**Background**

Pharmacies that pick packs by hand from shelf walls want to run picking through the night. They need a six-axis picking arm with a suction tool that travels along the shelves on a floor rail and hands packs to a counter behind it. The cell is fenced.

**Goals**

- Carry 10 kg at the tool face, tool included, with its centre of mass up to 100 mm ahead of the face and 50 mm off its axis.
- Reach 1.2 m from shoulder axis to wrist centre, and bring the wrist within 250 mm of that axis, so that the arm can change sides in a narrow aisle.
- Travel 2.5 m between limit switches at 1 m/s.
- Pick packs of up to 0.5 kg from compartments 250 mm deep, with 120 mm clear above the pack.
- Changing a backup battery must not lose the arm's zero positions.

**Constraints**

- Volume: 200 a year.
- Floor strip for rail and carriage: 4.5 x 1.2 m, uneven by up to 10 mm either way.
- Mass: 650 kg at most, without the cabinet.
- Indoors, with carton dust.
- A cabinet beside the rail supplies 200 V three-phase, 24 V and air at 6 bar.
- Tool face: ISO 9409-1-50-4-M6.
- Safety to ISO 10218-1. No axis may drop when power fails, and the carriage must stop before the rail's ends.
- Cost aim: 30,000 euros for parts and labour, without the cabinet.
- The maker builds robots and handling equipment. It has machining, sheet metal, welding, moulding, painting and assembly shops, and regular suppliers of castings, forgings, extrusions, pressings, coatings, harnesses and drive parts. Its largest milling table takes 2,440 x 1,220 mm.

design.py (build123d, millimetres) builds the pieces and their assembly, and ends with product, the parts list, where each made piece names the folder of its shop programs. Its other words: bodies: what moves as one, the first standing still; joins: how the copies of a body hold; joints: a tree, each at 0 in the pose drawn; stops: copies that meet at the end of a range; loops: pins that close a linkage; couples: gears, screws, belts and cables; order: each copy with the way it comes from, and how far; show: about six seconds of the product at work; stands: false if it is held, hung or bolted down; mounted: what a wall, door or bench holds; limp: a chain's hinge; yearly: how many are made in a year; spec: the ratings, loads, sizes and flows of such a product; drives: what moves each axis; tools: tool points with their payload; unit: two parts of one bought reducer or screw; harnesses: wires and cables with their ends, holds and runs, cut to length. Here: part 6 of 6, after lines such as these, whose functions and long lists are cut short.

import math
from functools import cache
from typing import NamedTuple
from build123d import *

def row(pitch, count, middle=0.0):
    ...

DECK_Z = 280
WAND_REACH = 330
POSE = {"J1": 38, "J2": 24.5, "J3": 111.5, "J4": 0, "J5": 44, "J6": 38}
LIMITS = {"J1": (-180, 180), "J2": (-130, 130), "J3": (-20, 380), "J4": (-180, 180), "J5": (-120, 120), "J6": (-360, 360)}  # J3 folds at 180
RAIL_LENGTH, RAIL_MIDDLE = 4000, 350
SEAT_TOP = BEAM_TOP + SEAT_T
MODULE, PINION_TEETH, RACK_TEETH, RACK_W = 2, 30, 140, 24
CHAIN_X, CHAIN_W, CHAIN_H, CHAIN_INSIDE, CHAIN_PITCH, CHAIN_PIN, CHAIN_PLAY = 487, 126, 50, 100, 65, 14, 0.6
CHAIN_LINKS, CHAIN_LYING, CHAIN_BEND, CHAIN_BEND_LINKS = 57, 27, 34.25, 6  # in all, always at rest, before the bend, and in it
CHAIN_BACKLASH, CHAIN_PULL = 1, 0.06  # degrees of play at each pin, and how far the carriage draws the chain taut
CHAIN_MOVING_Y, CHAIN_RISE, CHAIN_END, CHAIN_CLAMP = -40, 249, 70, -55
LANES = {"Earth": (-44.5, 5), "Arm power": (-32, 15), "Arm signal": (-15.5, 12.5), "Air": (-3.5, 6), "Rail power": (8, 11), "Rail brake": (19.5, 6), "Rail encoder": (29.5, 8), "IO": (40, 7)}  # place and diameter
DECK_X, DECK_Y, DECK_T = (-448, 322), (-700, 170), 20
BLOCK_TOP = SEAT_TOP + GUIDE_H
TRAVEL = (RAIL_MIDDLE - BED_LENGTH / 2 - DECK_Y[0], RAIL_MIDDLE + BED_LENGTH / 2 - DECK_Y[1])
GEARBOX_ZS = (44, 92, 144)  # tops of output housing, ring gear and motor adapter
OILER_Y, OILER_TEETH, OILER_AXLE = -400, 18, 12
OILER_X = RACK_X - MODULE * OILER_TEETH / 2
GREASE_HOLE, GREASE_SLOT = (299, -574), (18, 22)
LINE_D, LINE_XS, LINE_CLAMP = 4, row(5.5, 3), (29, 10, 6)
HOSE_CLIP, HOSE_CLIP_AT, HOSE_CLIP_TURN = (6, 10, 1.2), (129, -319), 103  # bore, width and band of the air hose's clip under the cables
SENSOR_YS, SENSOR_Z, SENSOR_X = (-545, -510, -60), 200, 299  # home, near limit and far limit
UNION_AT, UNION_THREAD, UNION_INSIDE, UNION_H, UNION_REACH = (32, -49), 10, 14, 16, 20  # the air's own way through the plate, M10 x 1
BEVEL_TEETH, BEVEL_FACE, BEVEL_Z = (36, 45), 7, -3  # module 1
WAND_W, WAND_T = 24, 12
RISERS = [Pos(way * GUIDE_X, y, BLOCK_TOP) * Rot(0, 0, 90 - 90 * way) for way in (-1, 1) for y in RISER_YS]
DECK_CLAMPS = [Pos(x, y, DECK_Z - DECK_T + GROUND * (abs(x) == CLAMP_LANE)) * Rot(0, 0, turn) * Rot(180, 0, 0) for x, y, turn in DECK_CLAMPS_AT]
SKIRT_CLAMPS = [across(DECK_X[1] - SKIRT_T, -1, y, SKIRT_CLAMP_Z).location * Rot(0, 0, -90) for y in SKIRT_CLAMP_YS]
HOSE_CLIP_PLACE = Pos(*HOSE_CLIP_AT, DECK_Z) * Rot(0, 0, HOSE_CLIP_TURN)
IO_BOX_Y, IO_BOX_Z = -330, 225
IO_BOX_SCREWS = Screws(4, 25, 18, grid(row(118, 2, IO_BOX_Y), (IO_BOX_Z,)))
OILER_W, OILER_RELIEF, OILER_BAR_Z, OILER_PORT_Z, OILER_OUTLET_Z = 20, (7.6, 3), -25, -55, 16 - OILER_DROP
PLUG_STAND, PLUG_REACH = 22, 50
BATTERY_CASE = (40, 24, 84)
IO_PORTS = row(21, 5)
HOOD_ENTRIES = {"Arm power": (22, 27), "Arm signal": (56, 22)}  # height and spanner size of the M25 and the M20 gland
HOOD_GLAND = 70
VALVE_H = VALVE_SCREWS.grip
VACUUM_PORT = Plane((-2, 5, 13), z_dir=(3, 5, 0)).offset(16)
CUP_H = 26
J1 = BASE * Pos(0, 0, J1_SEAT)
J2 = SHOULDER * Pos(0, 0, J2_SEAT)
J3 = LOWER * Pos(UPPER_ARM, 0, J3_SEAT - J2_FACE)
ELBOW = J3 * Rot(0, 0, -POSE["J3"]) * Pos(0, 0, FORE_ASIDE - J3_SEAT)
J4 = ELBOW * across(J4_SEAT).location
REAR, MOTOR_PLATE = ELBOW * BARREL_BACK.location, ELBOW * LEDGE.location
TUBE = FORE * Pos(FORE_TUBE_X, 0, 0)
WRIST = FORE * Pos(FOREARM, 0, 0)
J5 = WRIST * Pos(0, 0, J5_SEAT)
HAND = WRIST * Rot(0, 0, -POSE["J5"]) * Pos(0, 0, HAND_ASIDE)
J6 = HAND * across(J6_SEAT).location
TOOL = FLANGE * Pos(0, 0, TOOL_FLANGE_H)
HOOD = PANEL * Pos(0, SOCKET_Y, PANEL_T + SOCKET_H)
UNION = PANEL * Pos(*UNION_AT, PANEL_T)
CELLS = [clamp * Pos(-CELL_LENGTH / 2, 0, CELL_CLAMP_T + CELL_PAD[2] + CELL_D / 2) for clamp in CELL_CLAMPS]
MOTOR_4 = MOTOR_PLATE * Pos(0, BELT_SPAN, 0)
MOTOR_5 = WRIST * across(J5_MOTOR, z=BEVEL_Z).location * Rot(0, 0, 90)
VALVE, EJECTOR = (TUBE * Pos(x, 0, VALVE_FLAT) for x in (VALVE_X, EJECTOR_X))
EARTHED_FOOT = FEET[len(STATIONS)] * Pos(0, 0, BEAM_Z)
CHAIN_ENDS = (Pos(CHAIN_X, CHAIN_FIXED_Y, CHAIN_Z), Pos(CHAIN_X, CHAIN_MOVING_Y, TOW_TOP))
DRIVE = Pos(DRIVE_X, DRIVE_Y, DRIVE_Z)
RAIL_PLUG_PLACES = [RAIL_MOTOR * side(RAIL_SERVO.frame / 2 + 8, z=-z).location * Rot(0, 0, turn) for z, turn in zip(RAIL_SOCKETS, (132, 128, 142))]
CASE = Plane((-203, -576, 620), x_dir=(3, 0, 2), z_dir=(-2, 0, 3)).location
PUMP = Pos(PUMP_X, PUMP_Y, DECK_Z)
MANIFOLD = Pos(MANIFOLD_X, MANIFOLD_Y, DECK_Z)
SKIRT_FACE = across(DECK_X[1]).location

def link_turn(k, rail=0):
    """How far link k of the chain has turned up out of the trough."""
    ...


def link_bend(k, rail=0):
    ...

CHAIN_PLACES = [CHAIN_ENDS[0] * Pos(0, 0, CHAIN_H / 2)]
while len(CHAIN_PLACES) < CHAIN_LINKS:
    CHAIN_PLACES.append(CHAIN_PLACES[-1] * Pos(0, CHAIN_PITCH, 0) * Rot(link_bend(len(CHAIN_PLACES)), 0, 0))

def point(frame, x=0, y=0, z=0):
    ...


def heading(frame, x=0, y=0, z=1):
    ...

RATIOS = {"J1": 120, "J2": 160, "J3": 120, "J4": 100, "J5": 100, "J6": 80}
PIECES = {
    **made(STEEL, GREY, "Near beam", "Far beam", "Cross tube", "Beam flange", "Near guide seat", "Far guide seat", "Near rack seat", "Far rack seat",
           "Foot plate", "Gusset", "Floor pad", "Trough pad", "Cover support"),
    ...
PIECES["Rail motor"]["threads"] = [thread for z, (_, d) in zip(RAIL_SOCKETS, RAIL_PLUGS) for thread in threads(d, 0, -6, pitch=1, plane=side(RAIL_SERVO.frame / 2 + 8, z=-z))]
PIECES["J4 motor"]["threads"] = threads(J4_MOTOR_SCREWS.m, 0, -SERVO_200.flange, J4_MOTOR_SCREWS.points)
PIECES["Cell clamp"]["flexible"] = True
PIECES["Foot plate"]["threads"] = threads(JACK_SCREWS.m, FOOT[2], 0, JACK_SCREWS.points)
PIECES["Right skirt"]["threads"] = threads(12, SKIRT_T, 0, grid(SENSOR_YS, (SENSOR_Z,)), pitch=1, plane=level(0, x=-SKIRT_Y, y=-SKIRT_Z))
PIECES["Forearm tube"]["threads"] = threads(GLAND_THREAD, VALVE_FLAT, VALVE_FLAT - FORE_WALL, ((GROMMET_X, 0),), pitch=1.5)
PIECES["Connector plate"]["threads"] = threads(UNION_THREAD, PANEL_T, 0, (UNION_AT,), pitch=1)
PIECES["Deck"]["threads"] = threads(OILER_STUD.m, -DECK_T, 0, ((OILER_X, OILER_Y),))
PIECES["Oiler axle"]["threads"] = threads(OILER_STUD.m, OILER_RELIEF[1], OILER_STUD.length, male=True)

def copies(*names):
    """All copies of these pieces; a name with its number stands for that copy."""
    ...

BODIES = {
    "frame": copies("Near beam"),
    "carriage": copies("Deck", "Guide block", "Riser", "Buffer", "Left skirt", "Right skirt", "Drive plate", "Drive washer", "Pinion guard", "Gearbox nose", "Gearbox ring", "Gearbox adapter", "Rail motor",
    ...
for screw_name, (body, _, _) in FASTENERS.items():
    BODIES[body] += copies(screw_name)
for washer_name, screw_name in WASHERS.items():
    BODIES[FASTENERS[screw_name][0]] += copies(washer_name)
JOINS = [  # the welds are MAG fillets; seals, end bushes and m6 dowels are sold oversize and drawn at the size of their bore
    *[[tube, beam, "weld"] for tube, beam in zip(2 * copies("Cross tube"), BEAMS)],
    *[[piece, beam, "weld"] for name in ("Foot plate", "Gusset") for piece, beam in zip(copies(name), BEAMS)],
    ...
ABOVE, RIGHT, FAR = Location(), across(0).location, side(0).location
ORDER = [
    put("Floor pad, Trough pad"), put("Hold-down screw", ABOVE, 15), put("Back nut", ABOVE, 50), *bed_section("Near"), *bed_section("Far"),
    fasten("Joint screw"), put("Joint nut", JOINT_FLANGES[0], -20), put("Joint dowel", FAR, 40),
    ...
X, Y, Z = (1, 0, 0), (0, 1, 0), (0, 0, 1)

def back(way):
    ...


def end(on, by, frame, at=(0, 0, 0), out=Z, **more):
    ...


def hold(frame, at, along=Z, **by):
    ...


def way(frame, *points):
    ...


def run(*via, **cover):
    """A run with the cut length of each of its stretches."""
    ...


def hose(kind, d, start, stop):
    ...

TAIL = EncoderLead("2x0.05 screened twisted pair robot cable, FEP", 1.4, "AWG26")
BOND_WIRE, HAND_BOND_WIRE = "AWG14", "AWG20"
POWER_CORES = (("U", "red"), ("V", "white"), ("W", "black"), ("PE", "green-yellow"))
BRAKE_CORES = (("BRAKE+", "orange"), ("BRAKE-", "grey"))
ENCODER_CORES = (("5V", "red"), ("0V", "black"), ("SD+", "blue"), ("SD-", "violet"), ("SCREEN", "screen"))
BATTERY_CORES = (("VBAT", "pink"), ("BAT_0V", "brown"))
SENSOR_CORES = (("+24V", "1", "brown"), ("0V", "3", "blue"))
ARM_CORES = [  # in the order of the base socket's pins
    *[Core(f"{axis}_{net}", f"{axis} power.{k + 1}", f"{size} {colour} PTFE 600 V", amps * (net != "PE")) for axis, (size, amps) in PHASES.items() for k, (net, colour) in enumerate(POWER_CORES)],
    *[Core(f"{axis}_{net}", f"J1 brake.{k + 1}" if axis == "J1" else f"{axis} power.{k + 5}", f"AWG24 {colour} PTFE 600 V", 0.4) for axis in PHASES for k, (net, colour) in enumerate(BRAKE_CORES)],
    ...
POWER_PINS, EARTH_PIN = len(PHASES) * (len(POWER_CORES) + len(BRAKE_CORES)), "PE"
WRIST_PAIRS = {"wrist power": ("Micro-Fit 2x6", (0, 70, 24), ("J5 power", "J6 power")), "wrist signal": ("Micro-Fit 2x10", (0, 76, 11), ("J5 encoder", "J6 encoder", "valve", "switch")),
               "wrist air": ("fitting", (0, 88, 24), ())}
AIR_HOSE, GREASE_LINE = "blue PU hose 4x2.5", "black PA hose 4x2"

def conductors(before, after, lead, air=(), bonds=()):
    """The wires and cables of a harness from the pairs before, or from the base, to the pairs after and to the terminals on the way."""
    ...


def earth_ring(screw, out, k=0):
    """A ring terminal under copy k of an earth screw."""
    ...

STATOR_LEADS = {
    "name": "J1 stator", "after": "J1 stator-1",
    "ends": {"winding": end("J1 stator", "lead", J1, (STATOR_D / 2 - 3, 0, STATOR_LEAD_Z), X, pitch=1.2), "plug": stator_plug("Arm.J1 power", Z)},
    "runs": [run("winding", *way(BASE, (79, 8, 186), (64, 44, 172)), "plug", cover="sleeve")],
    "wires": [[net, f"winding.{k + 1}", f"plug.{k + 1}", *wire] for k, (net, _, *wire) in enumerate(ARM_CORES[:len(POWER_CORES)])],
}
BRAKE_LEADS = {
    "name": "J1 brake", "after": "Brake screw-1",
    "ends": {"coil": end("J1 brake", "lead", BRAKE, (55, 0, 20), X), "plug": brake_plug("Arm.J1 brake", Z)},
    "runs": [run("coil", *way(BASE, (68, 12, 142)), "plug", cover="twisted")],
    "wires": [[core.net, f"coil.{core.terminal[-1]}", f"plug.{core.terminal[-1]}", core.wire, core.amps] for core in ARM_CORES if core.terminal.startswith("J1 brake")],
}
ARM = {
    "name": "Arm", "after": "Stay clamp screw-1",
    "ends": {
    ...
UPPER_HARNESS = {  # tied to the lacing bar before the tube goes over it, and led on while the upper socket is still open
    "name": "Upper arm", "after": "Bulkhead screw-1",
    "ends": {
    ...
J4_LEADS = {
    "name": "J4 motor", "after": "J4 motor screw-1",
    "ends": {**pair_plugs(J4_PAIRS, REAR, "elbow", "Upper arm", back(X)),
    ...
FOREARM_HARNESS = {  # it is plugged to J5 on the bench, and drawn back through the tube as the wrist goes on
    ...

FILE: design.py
    "runs": [
        *[run(name, "elbow tie") for name in WRIST_PAIRS],
        *[run(name, *way(REAR, (-22 - gap, -10, 9), (-14 - gap, 20, 8), (-18 - gap, 48, 12)), "elbow tie") for name, gap in (("wrist bond", 3), ("hand bond", 0))],
        run("elbow tie", *way(ELBOW, (-95, 0, 3.5), (160, 0, 3.5)), *way(TUBE, (60, 0, -14), (105, 0, -12), (126, 0, 12)), "tool gland"),
        run("tool gland", *way(VALVE, (-50, -6, 34), (-36, -28, 26)), "valve"),
        run("tool gland", *way(VALVE, (-44, -6, 38), (0, -13, 30), (60, -18, 22), (84, -28, 22)), "switch"),
        run("tool gland", *way(VALVE, (-44, 0, 46), (-12, 0, 52)), "valve inlet"),
        run("elbow tie", *way(ELBOW, (-95, 0, -3), (160, 0, -3)), "J5 tie", "wrist tie"),
        run("J5 tie", *way(WRIST, (-108, -13, -27), (-104, -27, -12), (-128, -28, 0), (-165, -26, 4), (-186, -10, 4)), "J5 power"),
        run("J5 tie", *way(WRIST, (-108, 13, -27), (-104, 27, -12), (-128, 28, -2), (-168, 26, -8), (-188, 10, -8)), "J5 encoder"),
        run("J5 tie", *way(WRIST, (-96, 14, -27), (-80, 27, -8), (-62, 26, 14)), "wrist earth"),
        run("wrist tie", *way(WRIST, (-45, 0, -31), (-14, 0, -36), (0, 0, -24), (0, 0, 70)), *way(HAND, (-16, 8, -26), (-38, 21, -18), (-43, 24, -2)), "hand tie"),
        run("hand tie", *way(HAND, (-2, 25, 26), (8, 12, 37)), "J6 power"),
        run("hand tie", *way(HAND, (-14, 24, 24), (-10, 11, 35)), "J6 encoder"),
        run("hand tie", *way(HAND, (-4, 27, 20), (10, 25, 16)), "hand earth"),
    ],
    **conductors(WRIST_PAIRS, {}, TAIL, ("wrist air", "valve inlet"), [("wrist bond.1", "wrist earth.1", BOND_WIRE), ("hand bond.1", "hand earth.1", HAND_BOND_WIRE)]),
}


def cell_leads(k, name):
    ends = {name: end(f"Cell-{k + 1}", "lead", CELLS[k], (0, 0, 4), (-1, 0, 1)),
            "board": {"board": "Battery board-1", "ref": f"J{k + 2}", "keyed": "either cell may take either socket"}}
    return {"name": name, "after": "Cell-1", "ends": ends, "runs": [run(name, "board", cover="twisted")],
            "wires": [[name.upper().replace(" ", "_"), f"{name}.1", "board.1", "AWG26 red PTFE 600 V", 0.01], ["BAT_0V", f"{name}.2", "board.2", "AWG26 black PTFE 600 V", 0.01]]}


VACUUM = [
    {"name": "Ejector air", "ends": {"valve outlet": end("Valve", "fitting", VALVE, (17, 0, VALVE_H + 8)), "ejector inlet": end("Ejector", "fitting", EJECTOR, (-24, 0, VALVE_H + 8))},
     "runs": [run("valve outlet", *way(VALVE, (30, 0, 68)), "ejector inlet")], "cables": [hose(AIR_HOSE, 4, "valve outlet", "ejector inlet")]},
    {"name": "Vacuum", "ends": {"ejector": end("Ejector", "fitting", EJECTOR * VACUUM_PORT.location), "cup": end("Push fitting", "fitting", TOOL, (WAND_REACH, 0, -17), back(Z))},
     "holds": {name: hold(TOOL, (x, 0, -2.3), X, tie="Wand-1") for name, x in (("wand root", 80), ("wand tip", 245))},
     "runs": [run("ejector", *way(TUBE, (270, 70, 55), (255, 120, 110), (290, 90, 200), (370, 10, 235), (460, -35, 200), (520, -40, 135), (562, -40, 112)),
                  "wand root", "wand tip", *way(TOOL, (285, 0, -25), (312, 0, -58)), "cup")],
     "cables": [hose(AIR_HOSE, 4, "ejector", "cup")]},
]

DECK_WAY = [(455, -190, 298), (370, -250, 298), (250, -288, 291), (130, -322, 289), (-20, -350, 289), (-170, -300, 289), (-265, -150, 294), (-255, 40, 330), (-170, 145, 356)]


def over_deck(lane, count):
    """The first points of the cables' way over the deck, side by side as in the chain."""
    line = [Vector(CHAIN_X, CHAIN_MOVING_Y + CHAIN_CLAMP), *map(Vector, DECK_WAY), HOOD.position]
    return [point(Pos(p + Vector(Z).cross(b - a).normalized() * LANES[lane][0] * 0.85)) for a, p, b in zip(line, line[1:count + 1], line[2:])]


def pin_to_pin(cores):
    return {"cores": [[net, str(pin), str(pin), colour, amps] for pin, net, colour, amps in cores]} if cores else {}


def supply(lane, kind, plug, points, cores=(), **holds):
    """A cable from the cabinet, through the chain."""
    at = (LANES[lane][0], CHAIN_CLAMP, CHAIN_H / 2)
    cable = {**hose(kind, LANES[lane][1], "cabinet", lane), **pin_to_pin(cores)}
    return {"name": lane, "ends": {"cabinet": {"by": "open", "at": point(CHAIN_ENDS[0] * Pos(0, -CABINET_TAIL, 0), *at), "out": Y}, lane: plug},
            "holds": {"fixed end": hold(CHAIN_ENDS[0], at, Y, by="Fixed chain end-1"), "moving end": hold(CHAIN_ENDS[1], at, Y, by="Moving chain end-1"), **holds},
            "runs": [run("cabinet", "fixed end"), run("fixed end", point(CHAIN_PLACES[round(CHAIN_BEND + CHAIN_BEND_LINKS / 2)], at[0]), "moving end", chain=True), run("moving end", *points, lane)], "cables": [cable]}


def arm_supply(lane, kind, pins, *more):
    plug = end("Base socket", "heavy-duty 72", HOOD, (HOOD_GLAND, 0, HOOD_ENTRIES[lane][0]), X, drawn="Hood-1", amps=10, mm2=2.5, keyed="both cables share one hood")
    cores = [(k + 1, net, wire.split()[wire.startswith("AWG")] + " 1 mm2" * wire.startswith("AWG18"), amps) for k, (net, _, wire, amps) in enumerate(ARM_CORES) if k in pins]
    return supply(lane, kind, plug, over_deck(lane, len(DECK_WAY)), [*cores, *more])


def rail_plug(k):
    return end("Rail motor", ("M23 4", "M12 power 2", "M17 7")[k], RAIL_PLUG_PLACES[k], (PLUG_REACH, 0, PLUG_STAND), X, drawn=copies("Power plug", "Brake plug", "Signal plug")[k])


def rail_cores(cores, amps):
    return [(n + 1, f"RAIL_{net}", colour, amps * (net not in ("PE", "SCREEN"))) for n, (net, colour) in enumerate(cores)]


def rail_supply(lane, kind, plug, cores, amps, points):
    return supply(lane, kind, plug, over_deck(lane, 4) + way(ABOVE, *points), rail_cores(cores, amps))


def case_end(toward):
    return end("Battery case", "mould", CASE, (0, 0, toward * BATTERY_CASE[2] / 2), (0, 0, toward))


def io_port(k, plug):
    return end("IO box", plug, SKIRT_FACE, (IO_BOX_Y + IO_PORTS[k], IO_BOX_Z, IO_BOX_SCREWS.grip + 4), keyed="numbered sleeves")


def io_lead(name, port, device, points, cores, amps):
    return {"name": name, "after": "IO box screw-1", "ends": {"box": io_port(port, "M8 4"), name: device}, "runs": [run("box", *way(ABOVE, *points), name)],
            "cables": [{**hose("3x0.25 sensor cable", 3.5, "box", name), "cores": [[net, pin, pin, colour, amps] for net, pin, colour in cores]}]}


def sensor_lead(k, name, port, sag):
    y, socket = SENSOR_YS[k], IO_BOX_Y + IO_PORTS[port]
    step = math.copysign(28, y - socket)
    return io_lead(name, port, end(f"Proximity sensor-{k + 1}", "lead", ABOVE, (SENSOR_X + 46, y, SENSOR_Z), X), [(398, socket + step, IO_BOX_Z - sag), (374, y - step, SENSOR_Z + 6 - sag)],
                   [*SENSOR_CORES, (name.upper().replace(" ", "_"), "2", "white")], 0.02)  # pin 2 is the normally closed output


CABINET_TAIL = 150
IO_CORES = (("+24V", "brown", 0.1), ("0V", "blue", 0.1), ("PUMP", "white", 1.3), ("NEAR_LIMIT", "green", 0.02), ("HOME", "yellow", 0.02), ("FAR_LIMIT", "grey", 0.02), ("PUMP_0V", "pink", 1.3))
EARTH_WIRE = "6 mm2 green-yellow flex"
AIR_WAY = over_deck("Air", len(DECK_WAY))
SUPPLY = [
    {**supply("Earth", EARTH_WIRE, earth_ring("Deck earth screw", X), way(ABOVE, (425, -160, 290), (370, -185, 286))), "cables": [], "wires": [["PE", "cabinet.1", "Earth.1", EARTH_WIRE]]},
    {"name": "Bed earth", "ends": {"cabinet": {"by": "open", "at": point(EARTHED_FOOT, 60, 95, -25), "out": back(X)}, "bed": earth_ring("Bed earth screw", Y)},
     "runs": [run("cabinet", "bed")], "wires": [["PE", "cabinet.1", "bed.1", EARTH_WIRE]]},
    arm_supply("Arm power", "37x0.5 screened chain cable", range(POWER_PINS), (EARTH_PIN, "PE", "green-yellow 2.5 mm2", 0)),
    arm_supply("Arm signal", "30x0.34 screened twisted pair chain cable", range(POWER_PINS, len(ARM_CORES))),
    supply("Air", "black PU hose 6x4", end("Air union", "fitting", UNION, (UNION_REACH, 0, UNION_H), X), [*AIR_WAY[:3], "mount", *AIR_WAY[4:]],
           mount=hold(HOSE_CLIP_PLACE, (0, 0, HOSE_CLIP[0] / 2 + HOSE_CLIP[2]), Y, by="Hose clip-1")),
    rail_supply("Rail power", "4x1.5 screened chain cable", rail_plug(0), POWER_CORES, 9, [(-20, -385, 292), (-125, -490, 370), (-205, -565, 520)]),
    rail_supply("Rail brake", "2x0.5 chain cable", rail_plug(1), BRAKE_CORES, 0.9, [(-14, -398, 292), (-118, -502, 378), (-205, -577, 545), (-262, -585, 650)]),
    rail_supply("Rail encoder", "6x0.25 screened twisted pair chain cable", case_end(-1), ENCODER_CORES, 0.15, [(-8, -410, 292), (-95, -510, 385)]),
    {"name": "Rail encoder tail", "ends": {"case": case_end(1), "plug": rail_plug(2)}, "runs": [run("case", "plug")],
     "cables": [{**hose("6x0.25 screened twisted pair cable", LANES["Rail encoder"][1], "case", "plug"), **pin_to_pin(rail_cores(ENCODER_CORES + BATTERY_CORES, 0.15))}]},
    supply("IO", "8x0.34 chain cable", io_port(4, "M12 8"), way(ABOVE, (520, -200, 268), (455, -280, 230)), [(k + 1, *core) for k, core in enumerate(IO_CORES)]),
    io_lead("Pump", 0, end("Pump body", "lead", PUMP, (50, -120, 56), X), [(398, -400, 232), (385, -560, 240), (350, -590, 290), (315, -556, 332)], [("PUMP", "4", "black"), ("PUMP_0V", "3", "blue")], 1.3),
    sensor_lead(0, "Home", 2, 20), sensor_lead(1, "Near limit", 1, 10), sensor_lead(2, "Far limit", 3, 16),
]


def grease_line(k, name, nipple, clamps, *points):
    """From outlet k of the distributor down through the deck, and on through clamps: the number of each, and the bore that the line takes."""
    gap, places = 5 * k, DECK_CLAMPS + SKIRT_CLAMPS
    down = way(ABOVE, (68 - gap, -590, 286), (110, -616 - gap, 283), (235, -616 - gap, 283), (288, GREASE_HOLE[1] - 22 - gap, 300), (GREASE_HOLE[0], GREASE_HOLE[1] + 10 - gap, 270),
               (GREASE_HOLE[0], GREASE_HOLE[1] + 45, 246 - gap))
    holds = {f"clamp {n}{'abc'[lane]}": hold(places[n - 1], (LINE_XS[lane], 0, LINE_CLAMP[2] / 2), Y, by=f"Line clamp-{n}", after=f"Line clamp-{n}") for n, lane in clamps}
    return {"name": name, "after": "Manifold screw-1", "ends": {"distributor": end("Grease manifold", "fitting", MANIFOLD, (-25, row(10, 5)[k], 14), back(X)), name: nipple},
            "holds": holds, "runs": [run("distributor", *down, *holds, *way(ABOVE, *points), name)], "cables": [hose(GREASE_LINE, LINE_D, "distributor", name)]}


def through(first, last, lane):
    return [(n, lane) for n in range(first, last + 1)]


def block_nipple(k):
    toward = -1 if k % 2 else 1
    return end(f"Guide block-{k + 1}", "fitting", Pos(RISERS[k].position), (0, 42 * toward, -6), (0, toward, 0), after=f"Guide block-{k + 1}")

GREASE = [
    {"name": "Grease feed", "ends": {"pump": end("Pump body", "fitting", PUMP, (-65, -20, 28), back(X)), "distributor": end("Grease manifold", "fitting", MANIFOLD, (0, 46, 14), Y)},
     "runs": [run("pump", "distributor")], "cables": [hose("PA hose 6x3", 6, "pump", "distributor")]},
    grease_line(0, "Left near block", block_nipple(0), through(1, 7, 2), (-272, -446, 240), (-264, -478, 213), (-228, -514, 202)),
    grease_line(1, "Felt pinion", end("Oiler axle", "fitting", ABOVE, (OILER_X, OILER_Y + 9, DECK_Z - DECK_T + OILER_PORT_Z), Y, after="Oiler axle-1"), through(1, 6, 1), (-255, -340, 254), (-294, -350, 228)),
    grease_line(2, "Left far block", block_nipple(1), through(1, 6, 0) + through(8, 9, 1), (-274, -90, 238), (-262, -54, 210), (-222, -16, 199)),
    grease_line(3, "Right near block", block_nipple(2), through(10, 10, 1), (306, -455, 231), (270, -425, 222), (215, -470, 202)),
    grease_line(4, "Right far block", block_nipple(3), through(10, 13, 2), (250, -35, 205)),
]
HARNESSES = [STATOR_LEADS, BRAKE_LEADS, ARM, UPPER_HARNESS, J4_LEADS, FOREARM_HARNESS, cell_leads(0, "Cell A"), cell_leads(1, "Cell B"), *VACUUM, *SUPPLY, *GREASE]


def hinge(name, on, moves, frame):
    travel = {"range": [limit - POSE[name] for limit in LIMITS[name]]} if name in LIMITS else {}
    return {"name": name, "type": "hinge", "on": on, "moves": moves, "at": point(frame), "axis": heading(frame), **travel}


def reach(*turns, seconds):
    return {"move": dict(zip(POSE, turns)), "seconds": seconds}


def journey(start, end, seconds):
    """The chain rolls on link by link."""
    count = round(abs(end[0] - start[0]) / CHAIN_PITCH)
    clock = [seconds * math.acos(1 - 2 * n / count) / math.pi for n in range(count + 1)]
    for n in range(1, count + 1):
        move = {name: round(a + (b - a) * n / count, 2) for name, a, b in zip(("rail", *POSE), start, end)}
        pins = {f"chain pin {k}": round(link_bend(k, move["rail"]) - link_bend(k), 2) for k in range(CHAIN_LYING, CHAIN_LINKS) if k not in CHAIN_GIVES}
        rail = CHAIN_PITCH * sum(math.cos(math.radians(link_turn(k, move["rail"]))) - math.cos(math.radians(link_turn(k))) for k in range(CHAIN_LINKS))
        yield {"move": {**move, **pins, "rail": round(rail - CHAIN_PULL, 2)}, "seconds": round(clock[n] - clock[n - 1], 3), "steady": True}


AT_SHELF, AT_COUNTER = (0, 16, -12, 10, 0, 2, 16), (24 * CHAIN_PITCH, 100, -20, -10, 60, 10, 60)
CHAIN_GIVES = (int(CHAIN_BEND) - 1, *range(CHAIN_LINKS - 4, CHAIN_LINKS))  # the pins that take up the rise and fall of the bend as it rolls
FLIP = Rot(180, 0, 0)
AXES = {"J1": J1, "J2": J2 * FLIP, "J3": J3 * FLIP, "J4": J4, "J5": J5 * FLIP, "J6": J6}
LINKS = ("carriage", "shoulder", "upper arm", "elbow", "forearm", "hand", "tool")
INPUTS = {"J1": "J1 rotor", "J2": "J2 rotor", "J3": "J3 rotor", "J4": "J4 input", "J5": "J5 input", "J6": "J6 rotor"}
# N m rated and peak, and degrees a second. At an efficiency of 0.75, J2 gets 3.82 N m x 160, J3 1.91 x 120 and J5 0.48 x 125, of which its reducer bears 30
RATINGS = {"J2": (450, 700, 120), "J3": (170, 300, 160), "J4": (35, 80, 220), "J5": (30, 70, 220), "J6": (15, 40, 300)}

product = {
    "name": "Six-axis fold-through picking arm on a floor rail",
    "yearly": 200,
    "pieces": PIECES,
    "bodies": BODIES,
    "joins": JOINS,
    "joints": [
        {"name": "rail", "type": "slide", "on": "frame", "moves": "carriage", "at": [0, 0, BLOCK_TOP], "axis": [0, 1, 0], "range": list(TRAVEL)},
        hinge("pinion", "carriage", "pinion", DRIVE), hinge("rail rotor", "carriage", "rail rotor", DRIVE * Pos(0, 0, GEARBOX_ZS[2])),
        hinge("oiler", "carriage", "oiler", Pos(OILER_X, OILER_Y, SEAT_TOP + 12)),
        *[hinge(name, on, moves, AXES[name]) for name, on, moves in zip(AXES, LINKS, LINKS[1:])],
        *[hinge(INPUTS[name], on, INPUTS[name], AXES[name]) for name, on in zip(AXES, LINKS)],
        hinge("J4 rotor", "elbow", "J4 rotor", MOTOR_4 * FLIP), hinge("J5 rotor", "forearm", "J5 rotor", MOTOR_5),
        *[{**hinge(f"chain pin {k}", f"chain link {k}" if k > CHAIN_LYING else "frame", f"chain link {k + 1}", CHAIN_PLACES[k] * RIGHT),
           "limp": True, "range": [-CHAIN_BACKLASH * (k > CHAIN_LYING) - link_bend(k), 180 / CHAIN_BEND_LINKS - link_bend(k)]}
          for k in range(CHAIN_LYING, CHAIN_LINKS)],
    ],
    "loops": [{"between": [f"chain link {CHAIN_LINKS}", "carriage"], "at": point(CHAIN_PLACES[-1], 0, CHAIN_PITCH), "axis": [1, 0, 0]}],  # the carriage tows the chain
    "stops": [{"joint": "rail", "at": TRAVEL[0], "between": ["Buffer-1", "End plate-1"]}, {"joint": "rail", "at": TRAVEL[1], "between": ["Buffer-2", "End plate-2"]}],
    "couples": [  # pinion and felt pinion are open meshes, and run on from rack to rack
        {"follows": "pinion", "drive": "rail", "ratio": -360 / (math.pi * MODULE * PINION_TEETH), "between": ["Pinion-1", "Rack-2"]},
        {"follows": "oiler", "drive": "rail", "ratio": -360 / (math.pi * MODULE * OILER_TEETH), "between": ["Felt pinion-1", "Rack-2"]},
        {"follows": "rail rotor", "drive": "pinion", "ratio": 10, "between": ["Gearbox input-1", "Gearbox shaft-1"], "unit": True},
        *[{"follows": INPUTS[name], "drive": name, "ratio": -ratio, "between": [f"{name} wave generator-1", f"{name} reducer output-1"], "unit": True} for name, ratio in RATIOS.items()],
        {"follows": "J4 rotor", "drive": "J4 input", "between": ["Motor pulley-1", "Shaft pulley-1"], "belt": "Belt-1"},
        {"follows": "J5 rotor", "drive": "J5 input", "ratio": -BEVEL_TEETH[1] / BEVEL_TEETH[0], "between": ["Bevel pinion-1", "Bevel gear-1"]},
    ],
    "drives": [
        {"joint": "rail", "by": ["Rail motor-1", "Rail motor shaft-1"], "rated": 500, "peak": 1200, "speed": 1000, "brake": True},
        {"joint": "J1", "by": ["J1 stator-1", "J1 rotor-1"], "rated": 200, "peak": 500, "speed": 130, "brake": True},
        *[{"joint": name, "by": [f"{name} motor-1", f"{name} motor shaft-1"], "rated": rated, "peak": peak, "speed": speed, "brake": True} for name, (rated, peak, speed) in RATINGS.items()],
    ],
    "tools": [{"on": "Tool flange-1", "at": point(TOOL), "payload_kg": 10}],
    "harnesses": HARNESSES,
    "order": ORDER,
    "show": [
        reach(*AT_SHELF[1:], seconds=0.7), *journey(AT_SHELF, AT_COUNTER, 2.4), reach(140, 20, -15, 0, -5, -38, seconds=0.9),
        reach(*AT_COUNTER[1:], seconds=0.8), *journey(AT_COUNTER, AT_SHELF, 2.4), reach(0, 0, 0, 0, 0, 0, seconds=0.7),
    ],
    "stands": False,
    "mounted": copies("Floor pad", "Trough pad"),  # anchored to the floor
    "spec": {"grams": 490000, "size": [None, RAIL_LENGTH, None], "volts": 200, "mates": [["Tool flange-1", "PCD 50"]],
             "flows": [{"of": "air", "bar": 0.8, "in": point(TOOL, WAND_REACH, 0, -15), "out": point(TOOL, WAND_REACH, 0, WAND_T + CUP_H - 2), "bore": 2}]},  # 0.8 bar below the air outside
}
